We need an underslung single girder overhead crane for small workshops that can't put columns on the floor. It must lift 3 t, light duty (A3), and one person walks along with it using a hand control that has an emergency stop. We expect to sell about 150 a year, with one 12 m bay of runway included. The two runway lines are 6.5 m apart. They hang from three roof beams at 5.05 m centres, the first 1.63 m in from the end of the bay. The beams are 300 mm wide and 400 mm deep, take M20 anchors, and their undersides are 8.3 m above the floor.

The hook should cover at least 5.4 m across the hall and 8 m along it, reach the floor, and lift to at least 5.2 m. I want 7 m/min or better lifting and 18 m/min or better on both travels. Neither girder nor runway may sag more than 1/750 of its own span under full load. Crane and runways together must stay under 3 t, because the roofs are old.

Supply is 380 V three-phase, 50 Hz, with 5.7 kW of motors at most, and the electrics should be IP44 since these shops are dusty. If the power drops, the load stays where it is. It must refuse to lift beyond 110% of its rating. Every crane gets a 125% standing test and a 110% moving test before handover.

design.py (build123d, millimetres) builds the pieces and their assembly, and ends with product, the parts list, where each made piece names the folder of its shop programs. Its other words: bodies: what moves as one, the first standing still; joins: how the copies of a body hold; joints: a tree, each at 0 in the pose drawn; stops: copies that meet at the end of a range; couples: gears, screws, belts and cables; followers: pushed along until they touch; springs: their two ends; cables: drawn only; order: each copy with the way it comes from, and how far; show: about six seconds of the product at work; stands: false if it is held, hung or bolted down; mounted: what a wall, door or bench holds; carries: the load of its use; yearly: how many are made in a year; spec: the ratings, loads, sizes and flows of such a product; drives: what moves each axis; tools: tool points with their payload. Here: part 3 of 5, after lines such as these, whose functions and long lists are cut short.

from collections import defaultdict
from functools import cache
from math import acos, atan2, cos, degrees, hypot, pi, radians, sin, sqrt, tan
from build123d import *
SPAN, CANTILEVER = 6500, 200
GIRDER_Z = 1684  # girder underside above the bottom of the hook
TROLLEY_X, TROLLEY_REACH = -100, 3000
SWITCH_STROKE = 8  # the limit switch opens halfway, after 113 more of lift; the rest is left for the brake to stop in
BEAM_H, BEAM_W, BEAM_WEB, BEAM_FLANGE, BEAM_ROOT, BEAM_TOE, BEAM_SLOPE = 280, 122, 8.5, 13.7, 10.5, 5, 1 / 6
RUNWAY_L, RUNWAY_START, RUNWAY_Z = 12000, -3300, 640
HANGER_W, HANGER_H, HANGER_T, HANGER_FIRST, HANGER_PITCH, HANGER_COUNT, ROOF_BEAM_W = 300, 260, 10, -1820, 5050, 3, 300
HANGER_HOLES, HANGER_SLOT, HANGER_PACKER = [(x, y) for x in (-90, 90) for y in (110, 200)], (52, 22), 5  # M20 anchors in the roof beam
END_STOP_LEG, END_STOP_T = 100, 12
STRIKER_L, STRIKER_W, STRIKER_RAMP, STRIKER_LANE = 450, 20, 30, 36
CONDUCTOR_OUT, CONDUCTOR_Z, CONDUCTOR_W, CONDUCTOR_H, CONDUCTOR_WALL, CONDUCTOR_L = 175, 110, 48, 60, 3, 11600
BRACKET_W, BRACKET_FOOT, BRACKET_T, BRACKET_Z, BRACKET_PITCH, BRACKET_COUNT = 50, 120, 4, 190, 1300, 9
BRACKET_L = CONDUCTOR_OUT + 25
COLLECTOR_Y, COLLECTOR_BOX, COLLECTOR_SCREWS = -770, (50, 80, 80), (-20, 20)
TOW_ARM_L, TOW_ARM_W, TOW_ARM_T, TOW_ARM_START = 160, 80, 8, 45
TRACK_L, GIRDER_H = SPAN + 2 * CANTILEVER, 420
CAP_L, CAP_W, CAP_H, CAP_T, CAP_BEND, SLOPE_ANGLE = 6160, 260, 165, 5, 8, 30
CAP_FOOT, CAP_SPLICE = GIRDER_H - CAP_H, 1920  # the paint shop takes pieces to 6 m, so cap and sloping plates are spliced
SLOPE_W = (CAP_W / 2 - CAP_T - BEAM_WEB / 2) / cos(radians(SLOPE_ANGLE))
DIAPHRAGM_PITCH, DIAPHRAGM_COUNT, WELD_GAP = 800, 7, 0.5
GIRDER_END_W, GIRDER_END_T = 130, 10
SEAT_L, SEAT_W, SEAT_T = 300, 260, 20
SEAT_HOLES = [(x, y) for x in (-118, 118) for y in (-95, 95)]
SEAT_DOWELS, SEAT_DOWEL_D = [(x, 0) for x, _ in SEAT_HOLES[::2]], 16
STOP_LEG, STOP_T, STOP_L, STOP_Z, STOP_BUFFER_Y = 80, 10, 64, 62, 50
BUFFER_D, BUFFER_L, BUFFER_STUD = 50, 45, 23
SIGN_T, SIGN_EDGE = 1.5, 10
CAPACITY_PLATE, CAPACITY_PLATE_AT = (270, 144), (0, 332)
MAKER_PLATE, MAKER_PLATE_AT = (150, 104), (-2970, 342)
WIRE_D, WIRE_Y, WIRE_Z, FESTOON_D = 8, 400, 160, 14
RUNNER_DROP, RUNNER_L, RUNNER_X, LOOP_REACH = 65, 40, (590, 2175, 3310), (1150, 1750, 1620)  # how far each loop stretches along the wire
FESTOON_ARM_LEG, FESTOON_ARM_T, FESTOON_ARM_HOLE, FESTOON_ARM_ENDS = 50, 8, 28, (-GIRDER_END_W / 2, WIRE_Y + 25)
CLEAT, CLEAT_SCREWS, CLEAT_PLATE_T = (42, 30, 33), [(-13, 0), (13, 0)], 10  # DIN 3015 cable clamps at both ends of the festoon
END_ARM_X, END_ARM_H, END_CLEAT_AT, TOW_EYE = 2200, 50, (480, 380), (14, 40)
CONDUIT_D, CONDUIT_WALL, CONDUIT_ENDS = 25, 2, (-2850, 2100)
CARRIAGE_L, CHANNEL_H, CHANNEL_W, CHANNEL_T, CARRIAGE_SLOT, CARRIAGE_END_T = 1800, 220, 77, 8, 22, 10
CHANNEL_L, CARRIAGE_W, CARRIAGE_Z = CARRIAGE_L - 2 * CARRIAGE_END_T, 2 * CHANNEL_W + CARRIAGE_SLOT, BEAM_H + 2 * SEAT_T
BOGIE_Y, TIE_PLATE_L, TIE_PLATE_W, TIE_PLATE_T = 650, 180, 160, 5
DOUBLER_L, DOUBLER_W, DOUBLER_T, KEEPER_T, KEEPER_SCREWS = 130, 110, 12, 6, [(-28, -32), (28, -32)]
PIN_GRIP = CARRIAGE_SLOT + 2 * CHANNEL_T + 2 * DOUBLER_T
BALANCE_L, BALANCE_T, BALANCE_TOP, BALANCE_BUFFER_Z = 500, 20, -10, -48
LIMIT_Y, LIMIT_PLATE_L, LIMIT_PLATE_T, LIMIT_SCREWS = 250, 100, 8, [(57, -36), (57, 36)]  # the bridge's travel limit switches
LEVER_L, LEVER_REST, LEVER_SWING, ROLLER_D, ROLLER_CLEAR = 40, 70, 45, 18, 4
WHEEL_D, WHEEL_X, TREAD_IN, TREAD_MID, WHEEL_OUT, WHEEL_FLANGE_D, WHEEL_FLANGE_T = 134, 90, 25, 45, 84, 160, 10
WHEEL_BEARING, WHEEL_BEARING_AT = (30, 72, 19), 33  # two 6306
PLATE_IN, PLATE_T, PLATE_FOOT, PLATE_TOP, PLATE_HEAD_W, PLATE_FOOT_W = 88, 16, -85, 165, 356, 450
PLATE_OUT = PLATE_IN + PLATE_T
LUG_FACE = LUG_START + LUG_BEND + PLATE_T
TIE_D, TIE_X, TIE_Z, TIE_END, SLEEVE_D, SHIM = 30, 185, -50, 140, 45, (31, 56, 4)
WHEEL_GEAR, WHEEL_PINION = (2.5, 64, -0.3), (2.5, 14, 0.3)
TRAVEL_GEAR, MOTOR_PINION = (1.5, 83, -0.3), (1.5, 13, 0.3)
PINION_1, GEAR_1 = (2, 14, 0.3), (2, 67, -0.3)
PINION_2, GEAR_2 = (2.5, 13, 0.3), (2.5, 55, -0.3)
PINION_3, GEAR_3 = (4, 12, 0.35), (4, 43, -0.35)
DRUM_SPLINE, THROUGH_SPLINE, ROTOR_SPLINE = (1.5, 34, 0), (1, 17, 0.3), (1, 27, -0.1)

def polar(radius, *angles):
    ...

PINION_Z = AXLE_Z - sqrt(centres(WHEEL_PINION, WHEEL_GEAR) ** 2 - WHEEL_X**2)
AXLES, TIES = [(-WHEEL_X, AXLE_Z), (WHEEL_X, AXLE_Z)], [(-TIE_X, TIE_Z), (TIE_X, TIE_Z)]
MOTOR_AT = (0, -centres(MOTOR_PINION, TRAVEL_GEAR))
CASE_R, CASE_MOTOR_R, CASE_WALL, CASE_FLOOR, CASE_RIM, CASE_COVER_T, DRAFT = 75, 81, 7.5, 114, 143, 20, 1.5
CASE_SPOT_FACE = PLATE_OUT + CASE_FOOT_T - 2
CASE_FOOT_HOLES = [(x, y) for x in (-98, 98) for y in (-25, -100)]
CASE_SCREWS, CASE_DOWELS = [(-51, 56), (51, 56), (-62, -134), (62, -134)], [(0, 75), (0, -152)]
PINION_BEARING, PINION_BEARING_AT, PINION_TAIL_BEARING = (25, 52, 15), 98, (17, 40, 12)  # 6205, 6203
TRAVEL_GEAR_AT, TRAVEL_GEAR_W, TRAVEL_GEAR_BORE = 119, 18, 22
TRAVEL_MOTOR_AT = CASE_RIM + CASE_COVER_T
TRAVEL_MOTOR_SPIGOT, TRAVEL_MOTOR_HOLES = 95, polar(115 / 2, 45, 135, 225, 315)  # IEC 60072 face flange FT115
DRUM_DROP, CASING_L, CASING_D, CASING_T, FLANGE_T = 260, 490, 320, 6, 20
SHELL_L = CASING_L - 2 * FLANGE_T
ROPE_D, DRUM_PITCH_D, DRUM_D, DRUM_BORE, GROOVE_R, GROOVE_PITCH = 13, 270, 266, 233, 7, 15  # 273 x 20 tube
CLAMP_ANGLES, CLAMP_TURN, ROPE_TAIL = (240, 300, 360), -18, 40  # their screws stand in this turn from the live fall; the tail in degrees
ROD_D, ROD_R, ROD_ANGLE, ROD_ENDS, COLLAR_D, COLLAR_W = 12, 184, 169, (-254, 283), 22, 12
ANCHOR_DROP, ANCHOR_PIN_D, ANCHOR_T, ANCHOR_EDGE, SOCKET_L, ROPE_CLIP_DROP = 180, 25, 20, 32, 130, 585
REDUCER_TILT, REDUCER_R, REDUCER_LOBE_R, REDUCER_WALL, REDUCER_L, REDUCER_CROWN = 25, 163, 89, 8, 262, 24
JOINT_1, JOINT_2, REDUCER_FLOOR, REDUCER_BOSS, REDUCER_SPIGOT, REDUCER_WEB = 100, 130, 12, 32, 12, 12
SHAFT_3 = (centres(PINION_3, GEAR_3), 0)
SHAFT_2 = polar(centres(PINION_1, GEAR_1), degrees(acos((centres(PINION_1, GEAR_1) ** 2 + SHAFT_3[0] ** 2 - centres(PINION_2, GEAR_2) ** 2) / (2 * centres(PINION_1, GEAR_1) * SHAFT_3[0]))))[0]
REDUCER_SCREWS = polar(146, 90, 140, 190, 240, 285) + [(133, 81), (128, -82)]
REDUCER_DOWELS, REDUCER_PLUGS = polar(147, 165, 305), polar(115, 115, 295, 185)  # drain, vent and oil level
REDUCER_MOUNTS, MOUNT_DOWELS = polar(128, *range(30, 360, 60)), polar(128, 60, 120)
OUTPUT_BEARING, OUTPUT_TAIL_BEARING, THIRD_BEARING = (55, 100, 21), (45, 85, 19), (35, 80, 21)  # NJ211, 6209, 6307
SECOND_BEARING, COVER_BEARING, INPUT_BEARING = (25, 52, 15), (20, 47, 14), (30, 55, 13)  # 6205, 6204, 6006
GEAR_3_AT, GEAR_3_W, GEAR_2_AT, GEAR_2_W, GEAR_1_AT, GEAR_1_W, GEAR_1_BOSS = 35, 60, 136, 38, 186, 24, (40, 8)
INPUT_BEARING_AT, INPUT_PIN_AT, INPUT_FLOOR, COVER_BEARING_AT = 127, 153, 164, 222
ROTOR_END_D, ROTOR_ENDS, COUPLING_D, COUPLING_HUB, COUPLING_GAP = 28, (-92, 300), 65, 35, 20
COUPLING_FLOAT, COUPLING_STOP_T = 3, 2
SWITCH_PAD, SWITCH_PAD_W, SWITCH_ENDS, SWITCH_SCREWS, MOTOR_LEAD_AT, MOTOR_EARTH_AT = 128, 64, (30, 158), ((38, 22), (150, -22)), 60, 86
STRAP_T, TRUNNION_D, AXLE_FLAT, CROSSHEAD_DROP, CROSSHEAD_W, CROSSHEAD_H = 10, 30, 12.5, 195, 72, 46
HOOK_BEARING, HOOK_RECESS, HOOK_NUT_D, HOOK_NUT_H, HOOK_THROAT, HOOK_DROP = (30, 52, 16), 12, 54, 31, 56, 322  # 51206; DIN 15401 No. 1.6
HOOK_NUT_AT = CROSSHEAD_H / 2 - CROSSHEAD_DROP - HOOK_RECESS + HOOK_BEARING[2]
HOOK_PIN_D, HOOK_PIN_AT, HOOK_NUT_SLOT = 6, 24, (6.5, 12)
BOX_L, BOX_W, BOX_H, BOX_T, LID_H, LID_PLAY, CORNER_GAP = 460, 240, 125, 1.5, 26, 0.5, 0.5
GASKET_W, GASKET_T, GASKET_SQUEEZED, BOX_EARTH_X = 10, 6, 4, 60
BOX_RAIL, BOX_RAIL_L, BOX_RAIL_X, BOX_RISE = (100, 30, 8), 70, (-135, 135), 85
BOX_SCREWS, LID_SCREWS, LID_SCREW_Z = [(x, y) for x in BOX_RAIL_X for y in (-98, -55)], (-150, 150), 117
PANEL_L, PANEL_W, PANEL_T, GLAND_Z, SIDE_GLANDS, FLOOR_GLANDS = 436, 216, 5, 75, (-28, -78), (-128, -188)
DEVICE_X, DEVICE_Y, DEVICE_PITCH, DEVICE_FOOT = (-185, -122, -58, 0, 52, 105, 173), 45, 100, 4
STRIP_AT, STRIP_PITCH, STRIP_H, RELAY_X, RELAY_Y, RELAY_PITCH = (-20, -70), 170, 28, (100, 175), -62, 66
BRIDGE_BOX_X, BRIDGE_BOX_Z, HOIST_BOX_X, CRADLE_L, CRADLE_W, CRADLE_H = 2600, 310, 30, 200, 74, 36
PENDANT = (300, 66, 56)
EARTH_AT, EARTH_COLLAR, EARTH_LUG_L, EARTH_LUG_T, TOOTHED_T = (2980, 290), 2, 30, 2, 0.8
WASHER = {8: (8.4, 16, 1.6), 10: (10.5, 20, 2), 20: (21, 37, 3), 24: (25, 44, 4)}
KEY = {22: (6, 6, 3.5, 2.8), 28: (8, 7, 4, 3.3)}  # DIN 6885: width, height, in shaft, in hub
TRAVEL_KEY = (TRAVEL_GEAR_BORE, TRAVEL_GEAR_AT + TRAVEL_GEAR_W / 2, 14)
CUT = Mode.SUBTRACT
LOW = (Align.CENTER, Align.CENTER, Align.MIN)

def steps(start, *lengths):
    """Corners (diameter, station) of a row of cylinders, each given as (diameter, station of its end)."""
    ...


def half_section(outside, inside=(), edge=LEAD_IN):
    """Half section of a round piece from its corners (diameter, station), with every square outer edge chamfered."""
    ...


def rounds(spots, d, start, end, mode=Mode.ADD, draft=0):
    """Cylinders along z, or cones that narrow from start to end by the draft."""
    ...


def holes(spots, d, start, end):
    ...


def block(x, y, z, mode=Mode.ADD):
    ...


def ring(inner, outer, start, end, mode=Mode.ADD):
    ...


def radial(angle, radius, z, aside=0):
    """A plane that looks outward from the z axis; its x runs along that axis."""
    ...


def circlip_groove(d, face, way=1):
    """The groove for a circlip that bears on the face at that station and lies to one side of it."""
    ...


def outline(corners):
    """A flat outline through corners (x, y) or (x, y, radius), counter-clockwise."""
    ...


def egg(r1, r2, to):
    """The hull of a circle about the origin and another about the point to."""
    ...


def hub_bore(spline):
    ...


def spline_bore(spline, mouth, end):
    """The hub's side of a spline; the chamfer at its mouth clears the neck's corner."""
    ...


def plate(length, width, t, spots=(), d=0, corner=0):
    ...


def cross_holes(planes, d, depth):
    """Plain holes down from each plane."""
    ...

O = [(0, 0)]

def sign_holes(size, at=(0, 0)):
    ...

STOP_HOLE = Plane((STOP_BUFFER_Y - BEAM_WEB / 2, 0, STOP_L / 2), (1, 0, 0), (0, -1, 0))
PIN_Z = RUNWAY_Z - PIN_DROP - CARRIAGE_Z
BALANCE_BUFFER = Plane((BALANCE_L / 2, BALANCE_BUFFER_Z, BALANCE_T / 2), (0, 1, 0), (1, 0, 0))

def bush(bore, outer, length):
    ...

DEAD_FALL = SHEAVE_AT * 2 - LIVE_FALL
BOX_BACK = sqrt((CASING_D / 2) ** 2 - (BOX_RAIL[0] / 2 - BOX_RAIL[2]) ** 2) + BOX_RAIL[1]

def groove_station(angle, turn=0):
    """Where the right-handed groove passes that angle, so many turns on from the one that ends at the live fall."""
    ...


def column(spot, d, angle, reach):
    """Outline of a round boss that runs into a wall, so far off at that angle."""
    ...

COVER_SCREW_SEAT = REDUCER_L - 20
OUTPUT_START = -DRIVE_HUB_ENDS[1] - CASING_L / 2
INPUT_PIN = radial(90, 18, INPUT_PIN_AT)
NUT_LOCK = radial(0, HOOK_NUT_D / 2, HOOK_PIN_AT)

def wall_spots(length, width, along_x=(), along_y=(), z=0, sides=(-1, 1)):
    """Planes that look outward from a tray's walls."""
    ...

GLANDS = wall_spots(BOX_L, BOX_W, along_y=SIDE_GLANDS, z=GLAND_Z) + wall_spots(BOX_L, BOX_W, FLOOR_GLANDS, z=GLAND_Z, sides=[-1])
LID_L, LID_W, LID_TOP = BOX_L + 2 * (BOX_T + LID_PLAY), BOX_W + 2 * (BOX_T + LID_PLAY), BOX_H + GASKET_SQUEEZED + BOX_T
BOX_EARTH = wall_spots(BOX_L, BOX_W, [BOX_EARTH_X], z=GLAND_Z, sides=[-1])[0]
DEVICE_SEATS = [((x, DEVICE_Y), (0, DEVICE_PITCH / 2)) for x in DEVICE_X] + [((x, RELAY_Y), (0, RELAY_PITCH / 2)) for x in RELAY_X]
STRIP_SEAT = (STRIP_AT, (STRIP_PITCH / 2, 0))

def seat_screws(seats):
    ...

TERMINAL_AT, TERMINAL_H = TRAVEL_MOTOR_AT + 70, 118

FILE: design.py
def coupling():
    """Two splined and greased steel hubs, bonded to a rubber sleeve. The first has a bell mouth and a stop ring; it floats between that and the rotor's shoulder."""
    motor_hub = COUPLING_HUB + COUPLING_GAP
    with BuildPart() as part:
        revolve(half_section(steps(0, (COUPLING_D - 9, COUPLING_HUB - 10), (COUPLING_D, motor_hub + 10), (COUPLING_D - 9, motor_hub + COUPLING_HUB))), Axis.Z)
        spline_bore(THROUGH_SPLINE, 0, COUPLING_HUB)
        rounds(O, 28, 0, 6, CUT, 46)
        holes(O, hub_bore(THROUGH_SPLINE), COUPLING_HUB, motor_hub)
        holes(O, ROTOR_END_D + 8, COUPLING_HUB + COUPLING_STOP_T, motor_hub)
        spline_bore(ROTOR_SPLINE, motor_hub + COUPLING_HUB, motor_hub)
    return part.part


SWITCH_BODY, SWITCH_HIGH, PLUNGER_Z, PLUNGER_SCREW, PLUNGER_HEAD = (50, 142), 74, ROD_R - SWITCH_PAD, 31, (60, 66)
PLUNGER = Location(Plane((0, 0, PLUNGER_Z), (0, 1, 0), (1, 0, 0)))
EARTH_ROOM = (MOTOR_EARTH_AT - 12, MOTOR_EARTH_AT + 48), (-12, 12), (0, 22)


def limit_switch():
    """One pair of contacts opens the lifting phases and one the lowering ones. It is also the motor's terminal box, and covers its earth screw."""
    room = Solid.revolve(half_section(steps(SWITCH_BODY[0], (10.1, PLUNGER_HEAD[0] - SWITCH_STROKE), (16.4, PLUNGER_HEAD[1] + SWITCH_STROKE)), edge=0), 360, Axis.Z)
    (near, far), seam = SWITCH_BODY, SWITCH_HIGH - 7
    lid_screws = [(x, y) for x in (near + 8, far - 8) for y in (-24, 24)]
    with BuildPart() as part:
        block(SWITCH_BODY, (-38, 38), (6, SWITCH_HIGH))
        fillet(part.edges().filter_by(Axis.X), 6)
        block(SWITCH_BODY, (-38, 38), (seam - 1, seam), CUT)
        block((near + 1, far - 1), (-37, 37), (seam - 1, seam))
        holes(lid_screws, 9, SWITCH_HIGH - 3, SWITCH_HIGH)
        rounds(lid_screws, 7.5, SWITCH_HIGH - 3, SWITCH_HIGH - 0.5)
        block(SWITCH_ENDS, (-SWITCH_PAD_W / 2, SWITCH_PAD_W / 2), (0, 6))
        add(room.moved(PLUNGER), mode=CUT)
        block(*EARTH_ROOM, CUT)
        add(Solid.make_cylinder(13, 16, Plane((110, 38, 36), (1, 0, 0), (0, 1, 0))))
        holes(SWITCH_SCREWS, 6.6, 0, 6)
    return part.part


def switch_plunger():
    """A spring in the switch centres it; the limit rod sits in its socket."""
    body = Solid.revolve(half_section(steps(24, (COLLAR_D, SWITCH_BODY[0] - SWITCH_STROKE - 1), (10, PLUNGER_HEAD[0]), (16, PLUNGER_HEAD[1]))), 360, Axis.Z)
    with BuildPart() as part:
        add(body.moved(PLUNGER))
        add(Solid.make_cylinder(ROD_D / 2 + 0.03, ROD_ENDS[1] - CASING_L / 2).moved(PLUNGER), mode=CUT)
        holes([(PLUNGER_SCREW, 0)], 6, PLUNGER_Z, SWITCH_HIGH)
    return part.part


LIMIT_TOP = CARRIAGE_Z + CHANNEL_H + LIMIT_PLATE_T
LIMIT_BODY = (STRIKER_LANE + 9, STRIKER_LANE + 33)
LEVER_PIVOT = RUNWAY_Z - LIMIT_TOP - ROLLER_CLEAR - ROLLER_D / 2 - LEVER_L * sin(radians(LEVER_REST))
LEVER = Location(Plane((0, 0, LEVER_PIVOT), (0, 1, 0), (1, 0, 0)))
LIMIT_ENTRY_Z, LIMIT_ENTRY_L = 16, 10


def travel_switch():
    """It stands beside its striker's lane, and has a cable entry on either side."""
    inner, outer = LIMIT_BODY
    with BuildPart() as part:
        block(LIMIT_BODY, (-28, 28), (0, LEVER_PIVOT + 12))
        fillet(part.edges().filter_by(Axis.X).group_by(Axis.Z)[-1], 6)
        block(LIMIT_BODY, (-44, 44), (0, 6))
        add(Solid.make_cylinder(9, outer - inner + 2 * LIMIT_ENTRY_L, Plane((inner - LIMIT_ENTRY_L, 0, LIMIT_ENTRY_Z), (0, 1, 0), (1, 0, 0))))
        add(Solid.revolve(half_section(steps(inner, (8.1, inner + 12), (12.2, inner + 16.2)), edge=0), 360, Axis.Z).moved(LEVER), mode=CUT)
        holes(LIMIT_SCREWS, 5.5, 0, 6)
    return part.part


def travel_lever():
    """A spring in the switch holds it up; it trails toward -y, and its roller runs in the striker's lane."""
    inner, tip = LIMIT_BODY[0], polar(LEVER_L, 180 - LEVER_REST)[0]
    with BuildPart() as part:
        revolve(half_section(steps(inner - 4, (8, inner + 12.1), (12, inner + 16.1)), edge=0), Axis.Z)
        extrude(Pos(0, 0, inner - 4) * egg(8, 6, tip), 3.9)
        rounds([tip], ROLLER_D, STRIKER_LANE - 5, inner - 4)
    return part.part


def set_collar():
    with BuildPart() as part:
        add(bush(ROD_D + 0.05, COLLAR_D, COLLAR_W))
        cross_holes([radial(0, COLLAR_D / 2, COLLAR_W / 2)], 6, COLLAR_D / 2)
    return part.part


SOCKET_HALF, SOCKET_BORE_L, SOCKET_TAIL = 28, 60, -70

def wedge_socket():
    """Hangs from its pin at the origin; the dead fall leaves it straight under the middle of its fork, the rope's tail beside it."""
    with BuildPart() as part:
        extrude(Plane.XZ * outline([(-SOCKET_HALF, -38), (SOCKET_TAIL - 12, -50, 10), (SOCKET_TAIL - 16, -SOCKET_L, 8), (16, -SOCKET_L, 8), (SOCKET_HALF + 4, -55, 15), (SOCKET_HALF, -38)]), 21, both=True)
        extrude(Plane.YZ * egg(23, 20, (0, -45)), SOCKET_HALF, both=True)
        block((-ANCHOR_T / 2 - 1, ANCHOR_T / 2 + 1), (-30, 30), (-38, 30), CUT)
        cross_holes([Plane((SOCKET_HALF, 0, 0), (0, 1, 0), (1, 0, 0))], ANCHOR_PIN_D + 0.3, 2 * SOCKET_HALF)
        holes([(0, 0), (SOCKET_TAIL, 0)], ROPE_D + 1, -SOCKET_L, SOCKET_BORE_L - SOCKET_L)
    return part.part


def on_drum(angle, turn, lift=0):
    """Where the rope lies at that angle, so many turns on from the live fall's."""
    return Vector(*polar(DRUM_PITCH_D / 2 + lift, angle)[0], groove_station(angle, turn))


def along_groove(angle):
    return Vector(*polar(DRUM_PITCH_D / 2, angle + 90)[0], GROOVE_PITCH / (2 * pi))


ROPE_FREE = CLAMP_ANGLES[-1] + 30


def rope_end():
    """The rope's last turn and a half: it passes under the clamps, climbs over one crest, and passes under them again."""
    first, last = CLAMP_ANGLES[0], CLAMP_ANGLES[-1]
    crossing = [(20, 0, 0), (40, 0, 2.5), (60, 0.04, 4.7), (90, 0.22, 5), (120, 0.5, 5), (150, 0.78, 5), (180, 0.96, 4.7), (200, 1, 2.5), (220, 1, 0)]
    marks = [(a, -1, 0) for a in range(first - ROPE_TAIL, last + 1, 10)] + [(last + a, turn - 1, lift) for a, turn, lift in crossing]
    marks += [(a + 360, 0, 0) for a in range(first - 10, ROPE_FREE + 1, 10)]
    path = Edge.make_spline([on_drum(a, CLAMP_TURN + turn, lift) for a, turn, lift in marks], [along_groove(a).normalized() for a, _, _ in marks], scale=False)
    with BuildPart() as part:
        add(Solid.sweep(Face(Wire.make_circle(ROPE_D / 2, Plane(path @ 0, z_dir=path % 0))), path))
    return part.part


def load_pin():
    with BuildPart() as part:
        revolve(half_section(steps(-22, (36, 0), (ANCHOR_PIN_D, 2 * SOCKET_HALF + 6))), Axis.Z)
        circlip_groove(ANCHOR_PIN_D, 2 * SOCKET_HALF + 0.2)
        block((ANCHOR_PIN_D / 2 - 1, ANCHOR_PIN_D), (-10, 10), (SOCKET_HALF - 6, SOCKET_HALF + 6), CUT)
    return part.part


def rope_clip():
    """Clamps the rope's tail across the dead fall."""
    with BuildPart() as part:
        Box(46, 52, 66)
        fillet(part.edges(), 12)
        holes([(0, 8)], ROPE_D + 0.5, -33, 33)
        cross_holes([Plane((23, -8, 0), (0, 1, 0), (1, 0, 0))], ROPE_D + 0.5, 46)
    return part.part


SHANK_TOP, NECK_AT = HOOK_NUT_AT + HOOK_NUT_H - 1, -CROSSHEAD_DROP - CROSSHEAD_H / 2 - 3


def hook():
    seat_r = HOOK_THROAT / 2
    neck = [((0, NECK_AT), 0, 36, 36), ((-2, NECK_AT - 20), -12, 37, 36), ((-17, NECK_AT - 44), -38, 42, 38), ((-41, NECK_AT - 68), -35, 50, 42)]
    bowl = [(180, 56, 45), (215, 55, 44), (245, 52, 41), (275, 47, 38), (310, 40, 33), (345, 32, 28), (370, 25, 23)]
    sections = neck + [(tuple(Vector(*polar(seat_r + deep / 2, a)[0]) - Vector(0, HOOK_DROP))[:2], a - 180, deep, wide) for a, deep, wide in bowl]
    sections += [((43, 26 - HOOK_DROP), 170, 16, 15), ((46, 35 - HOOK_DROP), 160, 8, 8)]
    planes = [Plane((x, 0, z), (cos(radians(a)), 0, sin(radians(a))), (sin(radians(a)), 0, -cos(radians(a)))) for (x, z), a, _, _ in sections]
    with BuildPart() as part:
        add(Solid.make_loft([Wire([Edge.make_ellipse(deep / 2, wide / 2 - 0.2, p)]) for p, (_, _, deep, wide) in zip(planes, sections)]))
        rounds(O, HOOK_BEARING[0], NECK_AT, SHANK_TOP)
        cross_holes([Plane(NUT_LOCK.origin + Vector(0, 0, HOOK_NUT_AT), NUT_LOCK.x_dir, NUT_LOCK.z_dir)], HOOK_PIN_D, HOOK_NUT_D)
    return part.part


def hook_latch():
    with BuildPart() as part:
        extrude(Plane.XZ * outline([(13, NECK_AT - 30), (33, 20 - HOOK_DROP), (35, 22 - HOOK_DROP), (19, NECK_AT - 22), (14, NECK_AT - 18)]), 9, both=True)
        add(hook(), mode=CUT)
    return part.part


BRACKET_Y = [RUNWAY_START + RUNWAY_L / 2 + BRACKET_PITCH * (k - BRACKET_COUNT // 2) for k in range(BRACKET_COUNT)]
CONDUCTOR_HANGERS = [(k - BRACKET_COUNT // 2) * BRACKET_PITCH for k in range(BRACKET_COUNT)]
CONDUCTOR_TOP = BRACKET_Z - CONDUCTOR_Z


def conductor_bar():
    """A slotted housing along y with four copper strips, its hangers, end cap and end feed. Sealing lips shut the slot; they are drawn parted, as the collector's blade leaves them."""
    x, z, wall, half = CONDUCTOR_W / 2, CONDUCTOR_H / 2, CONDUCTOR_WALL, CONDUCTOR_L / 2
    with BuildPart() as part:
        block((-x, x), (-half, half), (-z, z))
        block((wall - x, x - wall), (-half, half), (wall - z, z - wall), CUT)
        block((-7, 7), (-half, half), (1.5 - z, 0), CUT)
        block((-1.7, 1.7), (-half, half), (-z, 0), CUT)
        for side in (-1, 1):
            for level in (-12, 12):
                block(sorted((side * (x - wall), side * (x - wall - 2))), (-half, half), (level - 5, level + 5))
        block((-x - 2, x + 2), (half, half + 90), (-z - 2, z + 2))
        block((-x - 2, x + 2), (-half - 3, -half), (-z - 2, z + 2))
        for y in CONDUCTOR_HANGERS:
            block((-10, 10), (y - 12, y + 12), (z, CONDUCTOR_TOP))
            holes([(0, y)], 8, CONDUCTOR_TOP - 18, CONDUCTOR_TOP)
    return part.part


TOW_TOP = CARRIAGE_Z + CHANNEL_H - CHANNEL_T


def collector():
    """Its four sprung carbon shoes press on the strips; its tow link gives 15 each way for the wheels' play and is drawn stiff."""
    x, y, high = COLLECTOR_BOX
    middle, strip = RUNWAY_Z + CONDUCTOR_Z - TOW_TOP, CONDUCTOR_W / 2 - CONDUCTOR_WALL - 2
    with BuildPart() as part:
        Box(x, y, high, align=LOW)
        fillet(part.edges().filter_by(Axis.Y), 5)
        block((-5, 5), (-30, 30), (high, middle - 36))
        block((-1.5, 1.5), (-30, 30), (middle - 36, middle))
        block((-14, 14), (-70, 70), (middle - 22, middle + 22))
        for level in (-12, 12):
            block((-strip, strip), (-20, 20), (middle + level - 4, middle + level + 4))
        holes([(0, s) for s in COLLECTOR_SCREWS], 8, 0, 15)
    return part.part


WIRE_L = TRACK_L + 2 * (GIRDER_END_T + FESTOON_ARM_T + 20)


def runner():
    """An eye on the festoon wire along x, and under it a saddle that clamps the cable."""
    with BuildPart() as part:
        extrude(Plane.YZ * egg(12, 14, (0, -RUNNER_DROP)), RUNNER_L / 2, both=True)
        for z, d in ((0, WIRE_D + 0.4), (-RUNNER_DROP, FESTOON_D)):
            cross_holes([Plane((RUNNER_L / 2, 0, z), (0, 1, 0), (1, 0, 0))], d, RUNNER_L)
        rounds(O, 12, -RUNNER_DROP - 12, -RUNNER_DROP - 20)
    return part.part


def cable_clamp():
    """Two shells round a cable that runs along y."""
    long, wide, high = CLEAT
    with BuildPart() as part:
        add(plate(long, wide, high, CLEAT_SCREWS, 6.6, 3))
        cross_holes([Plane((0, wide / 2, high / 2), (1, 0, 0), (0, 1, 0))], FESTOON_D, wide)
    return part.part


def switchgear(wide, long, high, poles, pitch=DEVICE_PITCH):
    """A device on a foot with two screw holes, with a row of terminals at each end."""
    with BuildPart() as part:
        block((-wide / 2, wide / 2), (-long / 2, long / 2), (0, 0.7 * high))
        block((-wide / 2, wide / 2), (-long / 4, long / 4), (0, high))
        block((-8, 8), (-pitch / 2 - 6, pitch / 2 + 6), (0, DEVICE_FOOT))
        holes([(0, -pitch / 2), (0, pitch / 2)], 4.5, 0, DEVICE_FOOT)
        holes([(wide * ((k + 0.5) / poles - 0.5), s * 0.38 * long) for k in range(poles) for s in (-1, 1)], 7, 0.7 * high - 5, high)
    return part.part


def terminal_strip():
    with BuildPart() as part:
        block((10 - STRIP_PITCH / 2, STRIP_PITCH / 2 - 10), (-18, 18), (0, STRIP_H))
        block((-STRIP_PITCH / 2 - 6, STRIP_PITCH / 2 + 6), (-8, 8), (0, DEVICE_FOOT))
        holes([(-STRIP_PITCH / 2, 0), (STRIP_PITCH / 2, 0)], 4.5, 0, DEVICE_FOOT)
        holes([(6 * k - 69, y) for k in range(24) for y in (-10, 10)], 4, STRIP_H - 4, STRIP_H)
    return part.part


def lid_gasket():
    with BuildPart() as part:
        with BuildSketch(Plane.XY.offset(BOX_T)):
            Rectangle(BOX_L + LID_PLAY, BOX_W + LID_PLAY)
        extrude(amount=GASKET_T)
        fillet(part.edges().group_by(Axis.Z)[0], BOX_T)
        x, y = [(size + LID_PLAY) / 2 - GASKET_W for size in (BOX_L, BOX_W)]
        block((-x, x), (-y, y), (0, LID_H), CUT)
    return part.part


def conduit_bush():
    with BuildPart() as part:
        revolve(half_section(steps(-12, (CONDUIT_D - 2 * CONDUIT_WALL, 0), (CONDUIT_D - 1, 3)), steps(-12, (17, 3))), Axis.Z)
    return part.part


def earth_stud():
    with BuildPart() as part:
        revolve(half_section(steps(0, (16, EARTH_COLLAR), (8, 20))), Axis.Z)
    return part.part


def toothed_washer():
    """Its teeth bite through the paint; they are drawn pressed flat."""
    with BuildPart() as part:
        ring(WASHER[8][0], 15, 0, TOOTHED_T)
        holes(polar(7.2, *range(0, 360, 36)), 1.6, 0, TOOTHED_T)
    return part.part


def earth_lug(barrel):
    with BuildPart() as part:
        extrude(column((0, 0), 16, 180, 14), EARTH_LUG_T)
        add(Solid.make_cylinder(barrel / 2, EARTH_LUG_L - 12, Plane((-12, 0, barrel / 2 + 0.5), (0, 1, 0), (-1, 0, 0))))
        holes(O, WASHER[8][0], 0, EARTH_LUG_T)
    return part.part


def pendant():
    """Six direction buttons, start, and the mushroom head of the emergency stop."""
    long, wide, high = PENDANT
    with BuildPart() as part:
        Box(long, wide, high - 12, align=LOW)
        fillet(part.edges().filter_by(Axis.X), 8)
        rounds([(34 * k - 76, 0) for k in range(7)], 24, high - 12, high - 6)
        rounds([(-118, 0)], 38, high - 12, high)
        add(Solid.make_cone(16, 10, 40, Plane((-long / 2, 0, high / 2 - 6), (0, 1, 0), (-1, 0, 0))))
    return part.part


# ---------------------------------------------------------------- where each copy sits, what holds it, and how it goes in

places, bodies = defaultdict(list), {"runways": []}
joins, joints, couples, followers, stops, cables = [], [], [], [], [], []
X, Y, Z = Vector(1, 0, 0), Vector(0, 1, 0), Vector(0, 0, 1)
FLIP = Rot(0, 180, 0)


def frame(origin, x_dir, z_dir):
    return Location(Plane(tuple(origin), x_dir, z_dir))


def up(z):
    return Pos(0, 0, z)


def point(place, x=0, y=0, z=0):
    return (place * Pos(x, y, z)).position


def way_of(place, x=0, y=0, z=1):
    return point(place, x, y, z) - place.position


def listed(vector):
    return [round(v, 4) + 0 for v in vector]


def put(name, place, body, how=None, *to):
    """Places the next copy of a piece on a body, and joins it to other copies."""
    places[name].append(place)
    copy = f"{name}-{len(places[name])}"
    bodies.setdefault(body, []).append(copy)
    joins.extend([copy, other, how] for other in to)
    return copy


def step(copies, way=None, travel=0):
    copies = [copies] if isinstance(copies, str) else list(copies)
    return {"put": copies} if way is None else {"put": copies, "from": listed(way), "travel": travel}


def group(name, steps_aside, way, travel):
    return [{"group": name, "steps": steps_aside}, step("@" + name, way, travel)]


def fasten(name, place, spots, z, body, travel):
    """Screws, nuts or washers on a face of place, which come from its +z side."""
    return step([put(name, place * Pos(x, y, z), body) for x, y in spots], way_of(place), travel)


def fit(name, place, body, travel, how=None, *to):
    return step(put(name, place, body, how, *to), way_of(place), travel)


def clip(name, place, body):
    return {"put": [put(name, place, body)], "in_place": "opened"}


def bearing(number, place, turning, fixed, shaft=None, housing=None):
    inner = put(f"Inner ring {number}", place, turning, "press", *filter(None, [shaft]))
    return [inner, put(f"Outer ring {number}", place, fixed, "press", *filter(None, [housing]))]


def key(name, keyseat_of, place, body):
    d, middle, _ = keyseat_of
    return fit(name, place * Location(radial(0, d / 2 - KEY[d][2], middle)), body, 20)


def joint(name, kind, on, at, axis, **more):
    joints.append({"name": name, "type": kind, "on": on, "moves": more.pop("moves", name), "at": listed(at), "axis": listed(axis), **more})


def meshed(gear, phase, other, toward):
    """The angle of a gear that lies toward that way from one at phase, and meshes with it."""
    return toward + 180 + 180 / other[1] - (phase - toward) * gear[1] / other[1]


def bearing_angle(a, b):
    return degrees(atan2(b[1] - a[1], b[0] - a[0]))


def geared(follower, driver, ratio, *between):
    couples.append({"follows": follower, "drive": driver, "ratio": ratio, "between": list(between)})


def cable(d, finish, *marks):
    """A cable through marks (body, point) or (body, point, direction)."""
    through = []
    for k, (body, at, *way) in enumerate(marks):
        way = way[0] if way else (marks[k + 1][1] - at).normalized() + (at - marks[k - 1][1]).normalized()
        through.append([body, listed(at), listed(way.normalized())])
    cables.append({"d": d, "finish": finish, "through": through})


def travel_drive(name, side, body, wheel_names, wheel_copies):
    """The reducer, packed with grease, and its motor, on the outside of a drive plate. The wheel gears run open, far out of reach."""
    case = side * Pos(0, PINION_Z)
    motor, out, shaft_body, rotor_body = case * Pos(*MOTOR_AT), way_of(side), f"{name} pinion", f"{name} motor"
    shaft = case * Rot(0, 0, 90)
    casting, pinion = put("Travel case", case, body), put("Travel pinion", shaft, shaft_body)
    cover, gear = put("Travel cover", case, body), put("Travel gear", shaft * up(TRAVEL_GEAR_AT), shaft_body)
    stator_copy = put("Travel motor", motor, body)
    rotor = put("Travel motor rotor", motor * Rot(0, 0, meshed(TRAVEL_GEAR, 90, MOTOR_PINION, -90)), rotor_body)
    joint(shaft_body, "hinge", body, point(case, z=PINION_BEARING_AT), out)
    joint(rotor_body, "hinge", body, point(motor, z=TRAVEL_MOTOR_AT), out)
    geared(shaft_body, wheel_names[0], -WHEEL_GEAR[1] / WHEEL_PINION[1], pinion, wheel_copies[0])
    geared(wheel_names[1], shaft_body, -WHEEL_PINION[1] / WHEEL_GEAR[1], wheel_copies[1], pinion)
    geared(rotor_body, shaft_body, -TRAVEL_GEAR[1] / MOTOR_PINION[1], rotor, gear)
    motors[name] = (motor, [stator_copy, rotor])
    lid = [step(cover), step([stator_copy, rotor], out, 60), fasten("Cap screw M8x25", motor * FLIP, TRAVEL_MOTOR_HOLES, -CASE_RIM - 9, body, 60)]
    inside = [
        step(casting),
        step(bearing("6205", case * up(PINION_BEARING_AT), shaft_body, body, pinion), out, 60),
        step(pinion, -out, 80),
        clip("Circlip 25", shaft * up(PINION_BEARING_AT + PINION_BEARING[2]), shaft_body),
        key("Key 6x6x14", TRAVEL_KEY, shaft, shaft_body),
        step(gear, out, 50),
        clip("Circlip 22", shaft * up(TRAVEL_GEAR_AT + TRAVEL_GEAR_W), shaft_body),
        step(bearing("6203", case * up(CASE_RIM), shaft_body, body, pinion), out, 30),
        step([put("Dowel 6x24", case * Pos(x, y, CASE_RIM - 12), body, "press", casting) for x, y in CASE_DOWELS], out, 40),
        *group(f"{name} motor and cover", lid, out, 60),
        fasten("Cap screw M8x35", case, CASE_SCREWS, TRAVEL_MOTOR_AT, body, 320),
    ]
    return group(f"{name} drive", inside, out, 80) + [fasten("Hex bolt M10x25", case, CASE_FOOT_HOLES, CASE_SPOT_FACE, body, 350)]


def wheel_side(name, side, body, axis_name, beam, driven):
    """A side plate with its two wheels, and the drive if it has one."""
    out, wheel_names, wheel_copies = way_of(side), [], []
    plate_copy = put("Drive plate" if driven else "Idle plate", side * up(PLATE_OUT) * FLIP, body)
    aside = [step(plate_copy)]
    for k, spot in enumerate(AXLES):
        at, wheel_body = side * Pos(*spot), f"{name} wheel {k + 1}"
        phase = meshed(WHEEL_PINION, 90, WHEEL_GEAR, bearing_angle((0, PINION_Z), spot))
        wheel, axle = put("Geared wheel" if driven else "Plain wheel", at * Rot(0, 0, phase * driven), wheel_body), put("Stub axle", at, body)
        wheel_set = [
            step(wheel),
            *[step(bearing("6306", at * up(z), body, wheel_body, housing=wheel), -out, 60) for z in (WHEEL_BEARING_AT + WHEEL_BEARING[2], WHEEL_BEARING_AT)],
            clip("Bore circlip 72", at * up(WHEEL_BEARING_AT) * FLIP, wheel_body),
            step(axle, out, 70),
            clip("Circlip 30", at * up(WHEEL_BEARING_AT) * FLIP, body),
        ]
        aside += group(wheel_body, wheel_set, -out, 130)
        joint(wheel_body, "hinge", body, point(at, z=TREAD_MID), out)
        if not (driven and k):
            couples.append({"follows": wheel_body, "drive": axis_name, "between": [beam, wheel], "friction": True})
        wheel_names.append(wheel_body)
        wheel_copies.append(wheel)
    aside += [fasten("Washer M20", side, AXLES, PLATE_OUT, body, 50), fasten("Lock nut M20", side, AXLES, PLATE_OUT + WASHER[20][2], body, 50)]
    return plate_copy, aside + (travel_drive(name, side, body, wheel_names, wheel_copies) if driven else [])


def wheel_unit(name, place, body, axis_name, beam, driven, hung, hung_steps):
    """Two side plates closed over a beam's flange, with what hangs on their tie bolts."""
    near, far = place * Location(Plane.XZ), place * Rot(0, 0, 180) * Location(Plane.XZ)
    ties = [put("Tie bolt", near * Pos(*spot), body) for spot in TIES]
    middle = [*hung_steps, step(ties, way_of(near), 700 if hung == "hoist" else 200)]
    for side in (near, far):
        middle += [fasten("Tie sleeve", side, TIES, BALANCE_T / 2, body, 400), fasten("Width washer", side, TIES, PLATE_IN - SHIM[2], body, 300)]
    near_plate, near_steps = wheel_side(f"{name} near", near, body, axis_name, beam, driven)
    far_plate, far_steps = wheel_side(f"{name} far", far, body, axis_name, beam, False)
    order_steps = group(f"{name} near side", near_steps, way_of(near), 150) + group(f"{name} {hung}", middle, way_of(far), 600) + group(f"{name} far side", far_steps, way_of(far), 150)
    for side in (near, far):
        order_steps += [fasten("Washer M24", side, TIES, PLATE_OUT, body, 60), fasten("Lock nut M24", side, TIES, PLATE_OUT + WASHER[24][2], body, 60)]
    return order_steps, (near_plate, far_plate)


def control_box(place, body, devices, spare=None):
    """A box on its rails, with the switchgear wired to the terminal strip; a plug shuts the spare entry."""
    out, floor = way_of(place), BOX_T + PANEL_T
    box, seats = put("Control box", place, body), [STRIP_SEAT, *DEVICE_SEATS[: len(devices)]]
    fitted = [put(name, place * Pos(*middle, floor), body) for name, (middle, _) in zip(["Terminal strip", *devices], seats)]
    aside = [step(box), fit("Switchgear plate", place * up(BOX_T), body, 140), step(fitted, out, 140), fasten("Pan screw M4x8", place, seat_screws(seats), floor + DEVICE_FOOT, body, 140)]
    for k, mouth in enumerate(GLANDS):
        at = place * Location(mouth)
        nut_copy = put("Gland nut M25", at * up(-BOX_T) * FLIP, body)
        aside += [fit("Blind plug M25" if k == spare else "Cable gland M25", at, body, 30), {"put": [nut_copy], "path": [listed(way_of(at) * -8), listed(out * 80)]}]
    for k, (name, ((x, y), _)) in enumerate(zip(devices, DEVICE_SEATS)):
        _, long, high, *_ = DEVICES[name]
        side = 1 if y < 0 else -1
        start, end = point(place, STRIP_AT[0] + 12 * k - 45, STRIP_AT[1] + 10, floor + STRIP_H), point(place, x, y + side * 0.38 * long, floor + 0.7 * high)
        cable(5, "black PVC", (body, start, out), (body, point(place, (STRIP_AT[0] + x) / 2, -25, floor + 78)), (body, end, -out))
    earth = place * Location(BOX_EARTH) * up(-BOX_T) * Rot(180, 0, 0)
    aside.append(fit("Hex bolt M8x20", place * Location(BOX_EARTH), body, 30))
    aside += [{"put": [put(name, earth * up(z), body)], "path": [listed(way_of(earth) * 22), listed(out * 80)]} for name, z in EARTH_STACK]
    cable(5, "#7fa82c PVC", (body, point(earth, -EARTH_LUG_L, 0, TOOTHED_T + 5), way_of(earth, -1, 0, 0)), (body, point(place, STRIP_AT[0] + 3, STRIP_AT[1] - 10, floor + STRIP_H), -out))
    lid_at = place * up(LID_TOP) * FLIP
    cover = put("Box lid", lid_at, body)
    closing = [fasten("Hex bolt M8x16", place, BOX_SCREWS, floor, body, 140), *group(f"{body} panel lid", [step(cover), fit("Lid gasket", lid_at, body, 40, "glue", cover)], out, 40)]
    closing += [fit("Tapping screw 4.2x9.5", place * Location(mouth), body, 20) for mouth in wall_spots(LID_L, LID_W, LID_SCREWS, z=LID_SCREW_Z - 4)]
    return box, aside, closing


def box_rails(place, body, base):
    return step([put("Box rail", place * frame((x, -BOX_RISE, 0), Y, -X), body, "weld", base) for x in BOX_RAIL_X], Y, 50)


def into_box(place, k, body):
    """Marks of a cable from outside through the gland of that number, and over the switchgear to the terminal strip."""
    at = place * Location(GLANDS[k])
    inward, x, y = -way_of(at), STRIP_AT[0] + (-63, -63, 63, 63, -21, -39)[k], STRIP_AT[1] + (10, -10, 10, -10, -10, -10)[k]
    side = 1 if x > STRIP_AT[0] else -1
    over = (body, point(place, x + side * 48, y, GLAND_Z + 8), way_of(place, -side, 0, 0))
    return [(body, point(at, z=30), inward), (body, point(at, z=-12), inward), over, (body, point(place, x, y, BOX_T + PANEL_T + STRIP_H), -way_of(place))]


def cleat(place, body):
    """A cable clamp on a plate's face: the steps that fit it, and the marks of the cable that runs down through it."""
    _, wide, high = CLEAT
    marks = [(body, point(place, 0, y, high / 2), -Z) for y in (wide / 2, -wide / 2)]
    return [fit("Cable clamp", place, body, 40), fasten("Cap screw M6x40", place, CLEAT_SCREWS, high, body, 60)], marks


def reverse(marks):
    return [(body, at, *[-w for w in way]) for body, at, *way in marks[::-1]]


def motor_gland(name, body, side):
    """Marks of a cable that arrives at a travel motor's terminal box."""
    motor = motors[name][0]
    return [(body, point(motor, side * 56, TERMINAL_H - 26, TERMINAL_AT), way_of(motor, -side, 0, 0))]


DEVICES = {  # width, length, height, poles, and the pitch of its screws if it is a small one
    "Circuit breaker": (54, 80, 72, 3),
    "Main contactor": (57, 84, 95, 4),
    "Large contactor": (57, 84, 95, 4),
    "Small contactor": (46, 76, 82, 4),
    "Hoist motor breaker": (45, 86, 78, 3),
    "Travel motor breaker": (45, 86, 78, 3),
    "Control transformer": (78, 84, 80, 4),
    "Overload limiter": (70, 84, 60, 5),
    "Phase relay": (36, 48, 60, 3, RELAY_PITCH),
    "Control fuse": (36, 48, 60, 3, RELAY_PITCH),
}
EARTH_STACK = (("Toothed washer", 0), ("Earth lug", TOOTHED_T), ("Washer M8", TOOTHED_T + EARTH_LUG_T), ("Lock nut M8", TOOTHED_T + EARTH_LUG_T + WASHER[8][2]))
motors, order = {}, []
GIRDER = up(GIRDER_Z)
SIDES = (("left", -1), ("right", 1))
BRIDGE_RANGE = [RUNWAY_START + RUNWAY_L / 2 + e * (RUNWAY_L / 2 - END_STOP_LEG - 10 - BOGIE_Y - BALANCE_L / 2 - BUFFER_L) for e in (-1, 1)]

# Runways, hung from the roof beams
runway_copy, hangers, runway_stops = {}, [], []
for label, s in SIDES:
    foot = Vector(s * SPAN / 2, 0, GIRDER_Z + RUNWAY_Z)
    beam = runway_copy[s] = put("Runway beam", frame(foot + Y * (RUNWAY_START + RUNWAY_L / 2), X, -Y), "runways")
    cheeks = [HANGER_FIRST + k * HANGER_PITCH + y for k in range(HANGER_COUNT) for y in (-HANGER_PACKER, ROOF_BEAM_W + HANGER_PACKER + HANGER_T)]
    plates = [put("Hanger plate", frame(foot + Vector(0, y, BEAM_H), X, -Y), "runways", "weld", beam) for y in cheeks]
    ends = [put("Runway stop", frame(foot + Y * (RUNWAY_START + RUNWAY_L / 2 + e * (RUNWAY_L / 2 - END_STOP_LEG - 10)), -Z, X * e) * up(-BEAM_W / 2), "runways", "weld", beam) for e in (-1, 1)]
    hangers += plates
    runway_stops.append(ends)
    order += group(f"{label} runway", [step(beam), step(plates, Z, 50), step(ends, -Z, 50)], -Z, 600)
CONDUCTOR = Pos(SPAN / 2 + CONDUCTOR_OUT, RUNWAY_START + RUNWAY_L / 2, GIRDER_Z + RUNWAY_Z + CONDUCTOR_Z)
brackets = [put("Conductor bracket", frame((SPAN / 2 + BEAM_WEB / 2 + BRACKET_L, y, GIRDER_Z + RUNWAY_Z + BRACKET_Z + BRACKET_T), -X, -Z), "runways", "weld", runway_copy[1]) for y in BRACKET_Y]
strikers = [put("Limit striker", frame((SPAN / 2 + e * STRIKER_LANE, end + LIMIT_Y - e * STRIKER_L, GIRDER_Z + RUNWAY_Z - STRIKER_W / 2), Z, Y * e), "runways", "weld", runway_copy[1]) for e, end in zip((-1, 1), BRIDGE_RANGE)]
order += [step(brackets, X, 100), step(strikers, -Z, 50)]
joint("bridge", "slide", "runways", (0, 0, GIRDER_Z + RUNWAY_Z), Y, range=BRIDGE_RANGE)

# Bogies, and the carriages pinned to them
carriage_buffers, seat_bolts = {}, []
LIMITS = GIRDER * Pos(SPAN / 2, LIMIT_Y, LIMIT_TOP)
for label, s in SIDES:
    carriage = Pos(s * SPAN / 2, 0, GIRDER_Z + CARRIAGE_Z)
    for end_label, e in (("front", -1), ("rear", 1)):
        under = Vector(s * SPAN / 2, e * BOGIE_Y, GIRDER_Z + RUNWAY_Z)
        balance = frame(under, Y * e, X * e) * up(-BALANCE_T / 2)
        hung = [step(put("Balance plate", balance, "bridge")), fit("Buffer", balance * Location(BALANCE_BUFFER), "bridge", 40)]
        carriage_buffers[s, e] = hung[1]["put"][0]
        order += wheel_unit(f"{label} {end_label} bogie", Pos(under) * Rot(0, 0, -90 * s), "bridge", "bridge", runway_copy[s], e > 0, "balance", hung)[0]
    channels = [put("Carriage channel", carriage * Rot(0, 0, a) * frame((CARRIAGE_SLOT / 2, 0, CHANNEL_H / 2), Z, Y), "bridge") for a in (0, 180)]
    carriage_seat = put("Seat plate", carriage * up(-SEAT_T), "bridge", "weld", *channels)
    welding = [step(carriage_seat), step(channels, Z, 50)]
    welding.append(step([put("Tie plate", carriage * Pos(0, e * BOGIE_Y, -TIE_PLATE_T), "bridge", "weld", *channels) for e in (-1, 1)], -Z, 50))
    welding += [fit("Carriage end plate", carriage * frame((0, e * CHANNEL_L / 2, CHANNEL_H / 2), X * -e, Y * e), "bridge", 50, "weld", *channels) for e in (-1, 1)]
    pinning = []
    for e in (-1, 1):
        pin_at = [carriage * frame((d * (CARRIAGE_SLOT / 2 + CHANNEL_T), e * BOGIE_Y, PIN_Z), Y * d, X * d) for d in (1, -1)]
        welding += [fit("Doubler", at, "bridge", 100, "weld", channel) for at, channel in zip(pin_at, channels)]
        outer = pin_at[s < 0] * up(DOUBLER_T)
        pinning += [
            step(put("Bogie pin", outer * up(-PIN_GRIP), "bridge"), X * -s, 150),
            {"put": [put("Keeper plate", outer, "bridge")], "path": [[0, 0, -20], listed(X * s * 100)]},
            fasten("Hex bolt M10x16", outer, KEEPER_SCREWS, KEEPER_T, "bridge", 80),
        ]
    if s > 0:
        welding.append(step(put("Tow arm", Pos(SPAN / 2 + TOW_ARM_START + TOW_ARM_L / 2, COLLECTOR_Y, GIRDER_Z + TOW_TOP - TOW_ARM_T), "bridge", "weld", channels[0]), X, 100))
        welding.append(fit("Limit plate", LIMITS * up(-LIMIT_PLATE_T), "bridge", 30, "weld", *channels))
        for end_label, e, striker in zip(("front", "rear"), (-1, 1), strikers):
            at, lever_body = LIMITS * Rot(0, 0, 90 - 90 * e), f"{end_label} limit lever"
            travel_limit = [put("Travel limit switch", at, "bridge"), put("Travel limit lever", at * LEVER, lever_body)]
            welding += [step(travel_limit, Z, 100), fasten("Cap screw M5x12", at, LIMIT_SCREWS, 6, "bridge", 100)]
            joint(lever_body, "hinge", "bridge", point(at * LEVER, z=LIMIT_BODY[0]), X * e, range=[0, LEVER_SWING])
            followers.append({"joint": lever_body, "between": [travel_limit[1], striker], "toward": -1})
    order += group(f"{label} carriage", welding, -Z, 300) + pinning
    seat_bolts += [fasten("Hex bolt M20x70", carriage, SEAT_HOLES, 0, "bridge", 90)]
    seat_bolts += [fasten(name, carriage * FLIP, SEAT_HOLES, 2 * SEAT_T + z, "bridge", 60) for name, z in (("Washer M20", 0), ("Lock nut M20", WASHER[20][2]))]
    seat_bolts.append(step([put("Dowel 16x40", carriage * Pos(x, y, -2 * SEAT_T), "bridge", "press", carriage_seat) for x, y in SEAT_DOWELS], Z, 60))

# Girder
CAP = GIRDER * up(GIRDER_H) * Rot(180, 0, 0)
cap, track = put("Girder cap", CAP, "bridge"), put("Track beam", GIRDER * Location(Plane.YZ), "bridge")
extension = put("Cap extension", CAP, "bridge", "weld", cap)
RIB_X = [(k - DIAPHRAGM_COUNT // 2) * DIAPHRAGM_PITCH for k in range(DIAPHRAGM_COUNT)]
ribs = [put("Diaphragm", GIRDER * frame((x - CAP_T / 2, 0, 0), Y, X), "bridge", "weld", cap if x < CAP_SPLICE else extension, track) for x in RIB_X]
girder_steps, slopes, trolley_buffers, finishing = [step(cap), step(extension, X, 50), step(ribs, -Z, 200), step(track, -Z, 200)], {-1: [], 1: []}, {}, []
for s in (-1, 1):
    for e in (-1, 1):
        middle = Pos(e * CAP_L / 4, s * (CAP_W / 2 - CAP_T + BEAM_WEB / 2) / 2, CAP_FOOT - SLOPE_W / 2 * sin(radians(SLOPE_ANGLE)))
        seams = [cap, track] + ([extension, slopes[-1][-1]] if e > 0 else [])
        slopes[e].append(put("Sloping plate", GIRDER * middle * Rot(s * SLOPE_ANGLE, 0, 0) * up(-CAP_T), "bridge", "weld", *seams))
        girder_steps.append(step(slopes[e][-1], Vector(0, s, -0.3).normalized(), 200))
STOP_X = TROLLEY_REACH + LUG_FACE + BUFFER_L
for s in (-1, 1):
    girder_steps.append(fit("Cap end plate", GIRDER * frame((s * CAP_L / 2, 0, 0), Y * s, X * s), "bridge", 400, "weld", cap if s < 0 else extension, track, *slopes[s]))
    girder_steps.append(fit("Seat plate", GIRDER * Pos(s * SPAN / 2, 0, BEAM_H), "bridge", 200, "weld", track))
    for d in (-1, 1):
        stop = GIRDER * frame((s * STOP_X, d * BEAM_WEB / 2, STOP_Z), Y * d, Z * -s * d) * up(-STOP_L / 2)
        girder_steps.append(step(put("Trolley stop", stop, "bridge", "weld", track), Y * d, 150))
        finishing += [fit("Girder buffer", stop * Location(STOP_HOLE), "bridge", 40), fit("Lock nut M10", stop * Location(STOP_HOLE) * up(-STOP_T) * FLIP, "bridge", 30)]
        trolley_buffers[s] = finishing[-2]["put"][0]
    girder_steps.append(fit("Girder end plate", GIRDER * frame((s * TRACK_L / 2, 0, BEAM_H / 2), Y * s, X * s), "bridge", 50, "weld", track))
    arm = GIRDER * frame((s * (TRACK_L / 2 + GIRDER_END_T), FESTOON_ARM_ENDS[0], WIRE_Z + FESTOON_ARM_HOLE), X if s > 0 else -Z, Y)
    girder_steps.append(step(put("Festoon arm", arm, "bridge", "weld", girder_steps[-1]["put"][0]), X * s, 50))
BRIDGE_BOX = GIRDER * frame((BRIDGE_BOX_X, CAP_W / 2 + BOX_RAIL[1], BRIDGE_BOX_Z + BOX_RISE), -X, Y)

CONDUIT = GIRDER * Pos(0, CAP_W / 2 + CONDUIT_D / 2, BRIDGE_BOX_Z + BOX_RISE + SIDE_GLANDS[1]) * Location(Plane.YZ)
END_ARM = GIRDER * Pos(END_ARM_X, 0, 0) * Location(Plane.YZ)
conduit = put("Cable conduit", CONDUIT, "bridge", "weld", cap, extension)
girder_steps += [box_rails(BRIDGE_BOX, "bridge", extension), step(conduit, Y, 50), step(put("Festoon end arm", END_ARM, "bridge", "weld", extension), Y, 50)]
finishing += [fit("Conduit bush", CONDUIT * up(end) * turn, "bridge", 20, "press", conduit) for end, turn in zip(CONDUIT_ENDS, (FLIP, Pos()))]
for name, size, (x, z) in (("Capacity plate", CAPACITY_PLATE, CAPACITY_PLATE_AT), ("Maker plate", MAKER_PLATE, MAKER_PLATE_AT)):
    sign = GIRDER * frame((x, -CAP_W / 2, z), X, -Y)
    finishing += [fit(name, sign, "bridge", 30), fasten("Pan screw M5x8", sign, sign_holes(size), SIGN_T, "bridge", 30)]
WIRE = GIRDER * Pos(0, WIRE_Y, WIRE_Z)
runners = [put("Festoon runner", WIRE * Pos(x, 0, 0), f"runner {k + 1}") for k, x in enumerate(RUNNER_X)]
festoon, fixed_end = cleat(END_ARM * Pos(*END_CLEAT_AT, CLEAT_PLATE_T), "bridge")
festoon += [step(runners, Y, 100), step(put("Festoon wire", WIRE * Rot(0, 90, 0) * up(-WIRE_L / 2), "bridge"), X, WIRE_L + 100)]
for s in (-1, 1):
    outer = WIRE * frame((s * (TRACK_L / 2 + GIRDER_END_T + FESTOON_ARM_T), 0, 0), Y, X * s)
    festoon += [fit("Washer M8", outer, "bridge", 60), fit("Lock nut M8", outer * up(WASHER[8][2]), "bridge", 60)]
EARTH = GIRDER * frame((EARTH_AT[0], CAP_W / 2, EARTH_AT[1]), X, Y)
girder_steps.append(fit("Earth stud", EARTH, "bridge", 30, "weld", extension))
finishing += [fit(name, EARTH * up(EARTH_COLLAR + z), "bridge", 30) for name, z in EARTH_STACK]
_, box_steps, closing = control_box(BRIDGE_BOX, "bridge", ["Circuit breaker", "Main contactor", *2 * ["Small contactor"], *2 * ["Travel motor breaker"], "Control transformer", "Phase relay", "Control fuse"])
order += group("girder", girder_steps + finishing + group("bridge panel", box_steps, Y, 50) + closing, -Z, 400) + seat_bolts
COLLECTOR = Pos(SPAN / 2 + CONDUCTOR_OUT, COLLECTOR_Y, GIRDER_Z + TOW_TOP)
order += [
    step([put("Conductor bar", CONDUCTOR, "runways"), put("Current collector", COLLECTOR, "bridge")], X, 100),
    fasten("Hex bolt M8x16", CONDUCTOR, [(0, y) for y in CONDUCTOR_HANGERS], CONDUCTOR_TOP + BRACKET_T, "runways", 120),
    fasten("Hex bolt M8x20", COLLECTOR * FLIP, [(0, y) for y in COLLECTOR_SCREWS], TOW_ARM_T, "bridge", 40),
]

# Drum casing: the registers in its flanges are bored in line when all has been welded
HOIST = GIRDER * Pos(TROLLEY_X, 0, -DRUM_DROP)
DRUM = HOIST * Location(Plane.YZ)
REDUCER = HOIST * frame((-CASING_L / 2, 0, 0), (0, *polar(1, REDUCER_TILT)[0]), -X)
MOTOR = DRUM * up(CASING_L / 2)
HOIST_BOX = HOIST * frame((HOIST_BOX_X, BOX_BACK, BOX_RISE), -X, Y)
shell = put("Casing shell", DRUM, "trolley")
flanges = [put("Reducer flange", DRUM * up(-CASING_L / 2), "trolley", "weld", shell), put("Motor flange", DRUM * up(SHELL_L / 2), "trolley", "weld", shell)]
spine = put("Casing spine", HOIST * Location(Plane.XZ) * up(-BALANCE_T / 2), "trolley", "weld", shell, *flanges)
CLAMP_BRACKET = DRUM * up(HOIST_BOX_X - FLOOR_GLANDS[0] + CLEAT[2] / 2)
hoist_steps = [
    step(shell),
    step(flanges[0], -X, 50),
    step(flanges[1], X, 50),
    step(spine, Z, 100),
    step(put("Anchor lug", DRUM * up(DEAD_FALL.X - ANCHOR_T / 2), "trolley", "weld", shell, spine), Y, 200),
    box_rails(HOIST_BOX, "trolley", shell),
    step(put("Clamp bracket", CLAMP_BRACKET, "trolley", "weld", shell), Y, 50),
    step(put("Runner pusher", MOTOR * up(-CLEAT_PLATE_T), "trolley", "weld", flanges[1]), Y, 100),
]

# Hoist reducer: flange sealant shuts its two joints, and 4 litres of oil fill it to the sight glass, so that a wheel of each stage dips
PHASE_3 = meshed(GEAR_3, 0, PINION_3, 0)
PHASE_2 = meshed(GEAR_2, PHASE_3, PINION_2, bearing_angle(SHAFT_3, SHAFT_2))
PHASE_1 = meshed(GEAR_1, PHASE_2, PINION_1, bearing_angle(SHAFT_2, (0, 0)))
THIRD, SECOND, FIRST = REDUCER * Pos(*SHAFT_3) * Rot(0, 0, PHASE_3), REDUCER * Pos(*SHAFT_2) * Rot(0, 0, PHASE_2), REDUCER * Rot(0, 0, PHASE_1)
case, wall, lid = [put(name, REDUCER, "trolley") for name in ("Reducer case", "Reducer plate", "Reducer cover")]
output, gear_3 = put("Output shaft", REDUCER, "drum"), put("Output gear", REDUCER * up(GEAR_3_AT), "drum")
pinion_3, gear_2 = put("Third pinion", THIRD, "third shaft"), put("Second gear", THIRD * up(GEAR_2_AT), "third shaft")
pinion_2, gear_1 = put("Second pinion", SECOND, "second shaft"), put("First gear", SECOND * up(GEAR_1_AT), "second shaft")
pinion_1 = put("First pinion", FIRST, "input shaft")
through = put("Through shaft", FIRST, "input shaft", "press", pinion_1)
output_steps = [step(output), step(gear_3, -X, 100), clip("Circlip 60", REDUCER * up(GEAR_3_AT + GEAR_3_W), "drum")]
output_steps += [step(bearing("NJ211", REDUCER * up(REDUCER_BOSS - OUTPUT_BEARING[2]), "drum", "trolley", output), X, 140), step(bearing("6209", REDUCER * up(JOINT_1), "drum", "trolley", output), -X, 40)]
output_steps.append(step(put("Shaft seal 20", REDUCER * up(OUTPUT_START), "drum", "press", output), X, 20))
third_steps = [step(pinion_3)] + [step(bearing("6307", THIRD * up(z), "third shaft", "trolley", pinion_3), X * s, 90) for z, s in ((REDUCER_BOSS - THIRD_BEARING[2], 1), (JOINT_1, -1))]
# The second shaft gets both bearings on the bench. The second gear lies between its 6205 and the first gear, so the two go in together, in mesh
second_steps = [step(pinion_2), step(bearing("6205", SECOND * up(JOINT_2 - SECOND_BEARING[2]), "second shaft", "trolley", pinion_2), X, 30)]
second_steps += [step(gear_1, -X, 70), clip("Circlip 25", SECOND * up(GEAR_1_AT + GEAR_1_W), "second shaft")]
second_steps.append(step(bearing("6204", SECOND * up(COVER_BEARING_AT), "second shaft", "trolley", pinion_2), -X, 30))
second_steps.append(step(gear_2, (THIRD.position - SECOND.position).normalized(), 70))
input_steps = [step(pinion_1), step(bearing("6006", FIRST * up(INPUT_BEARING_AT), "input shaft", "trolley", pinion_1), X, 30), step(through, X, 50)]
input_steps.append(step(put("Spring pin", FIRST * Location(INPUT_PIN) * up(-36), "input shaft", "press", pinion_1), way_of(FIRST * Location(INPUT_PIN)), 50))
reducer_steps = [
    step(case),
    step(put("Shaft seal 55", REDUCER, "trolley", "press", case), -X, 120),
    *group("last stage", output_steps + group("third shaft", third_steps, way_of(REDUCER, 1, 0, 0), 60), -X, 220),
    step([put("Dowel 8x60", REDUCER * Pos(x, y, JOINT_1 - 15), "trolley", "press", case) for x, y in REDUCER_DOWELS], -X, 110),
    step(wall, -X, 100),
    *group("input shaft", input_steps, -X, 700),
    *group("second shaft", second_steps, -X, 130),
    clip("Circlip 34", THIRD * up(GEAR_2_AT + GEAR_2_W), "third shaft"),
    step(bearing("6204", FIRST * up(COVER_BEARING_AT), "input shaft", "trolley", pinion_1), -X, 30),
    step(lid, -X, 130),
    fasten("Cap screw M10x160", REDUCER, REDUCER_SCREWS, COVER_SCREW_SEAT, "trolley", 200),
    fit("Drain plug", REDUCER * Pos(*REDUCER_PLUGS[0], REDUCER_L - 2), "trolley", 30),
    fit("Vent plug", REDUCER * Pos(*REDUCER_PLUGS[1], REDUCER_L - 2), "trolley", 30),
    fit("Oil sight glass", REDUCER * Pos(*REDUCER_PLUGS[2], REDUCER_L - 2), "trolley", 30),
    step([put("Dowel 10x30", REDUCER * Pos(x, y, -15), "trolley", "press", case) for x, y in MOUNT_DOWELS], X, 40),
]
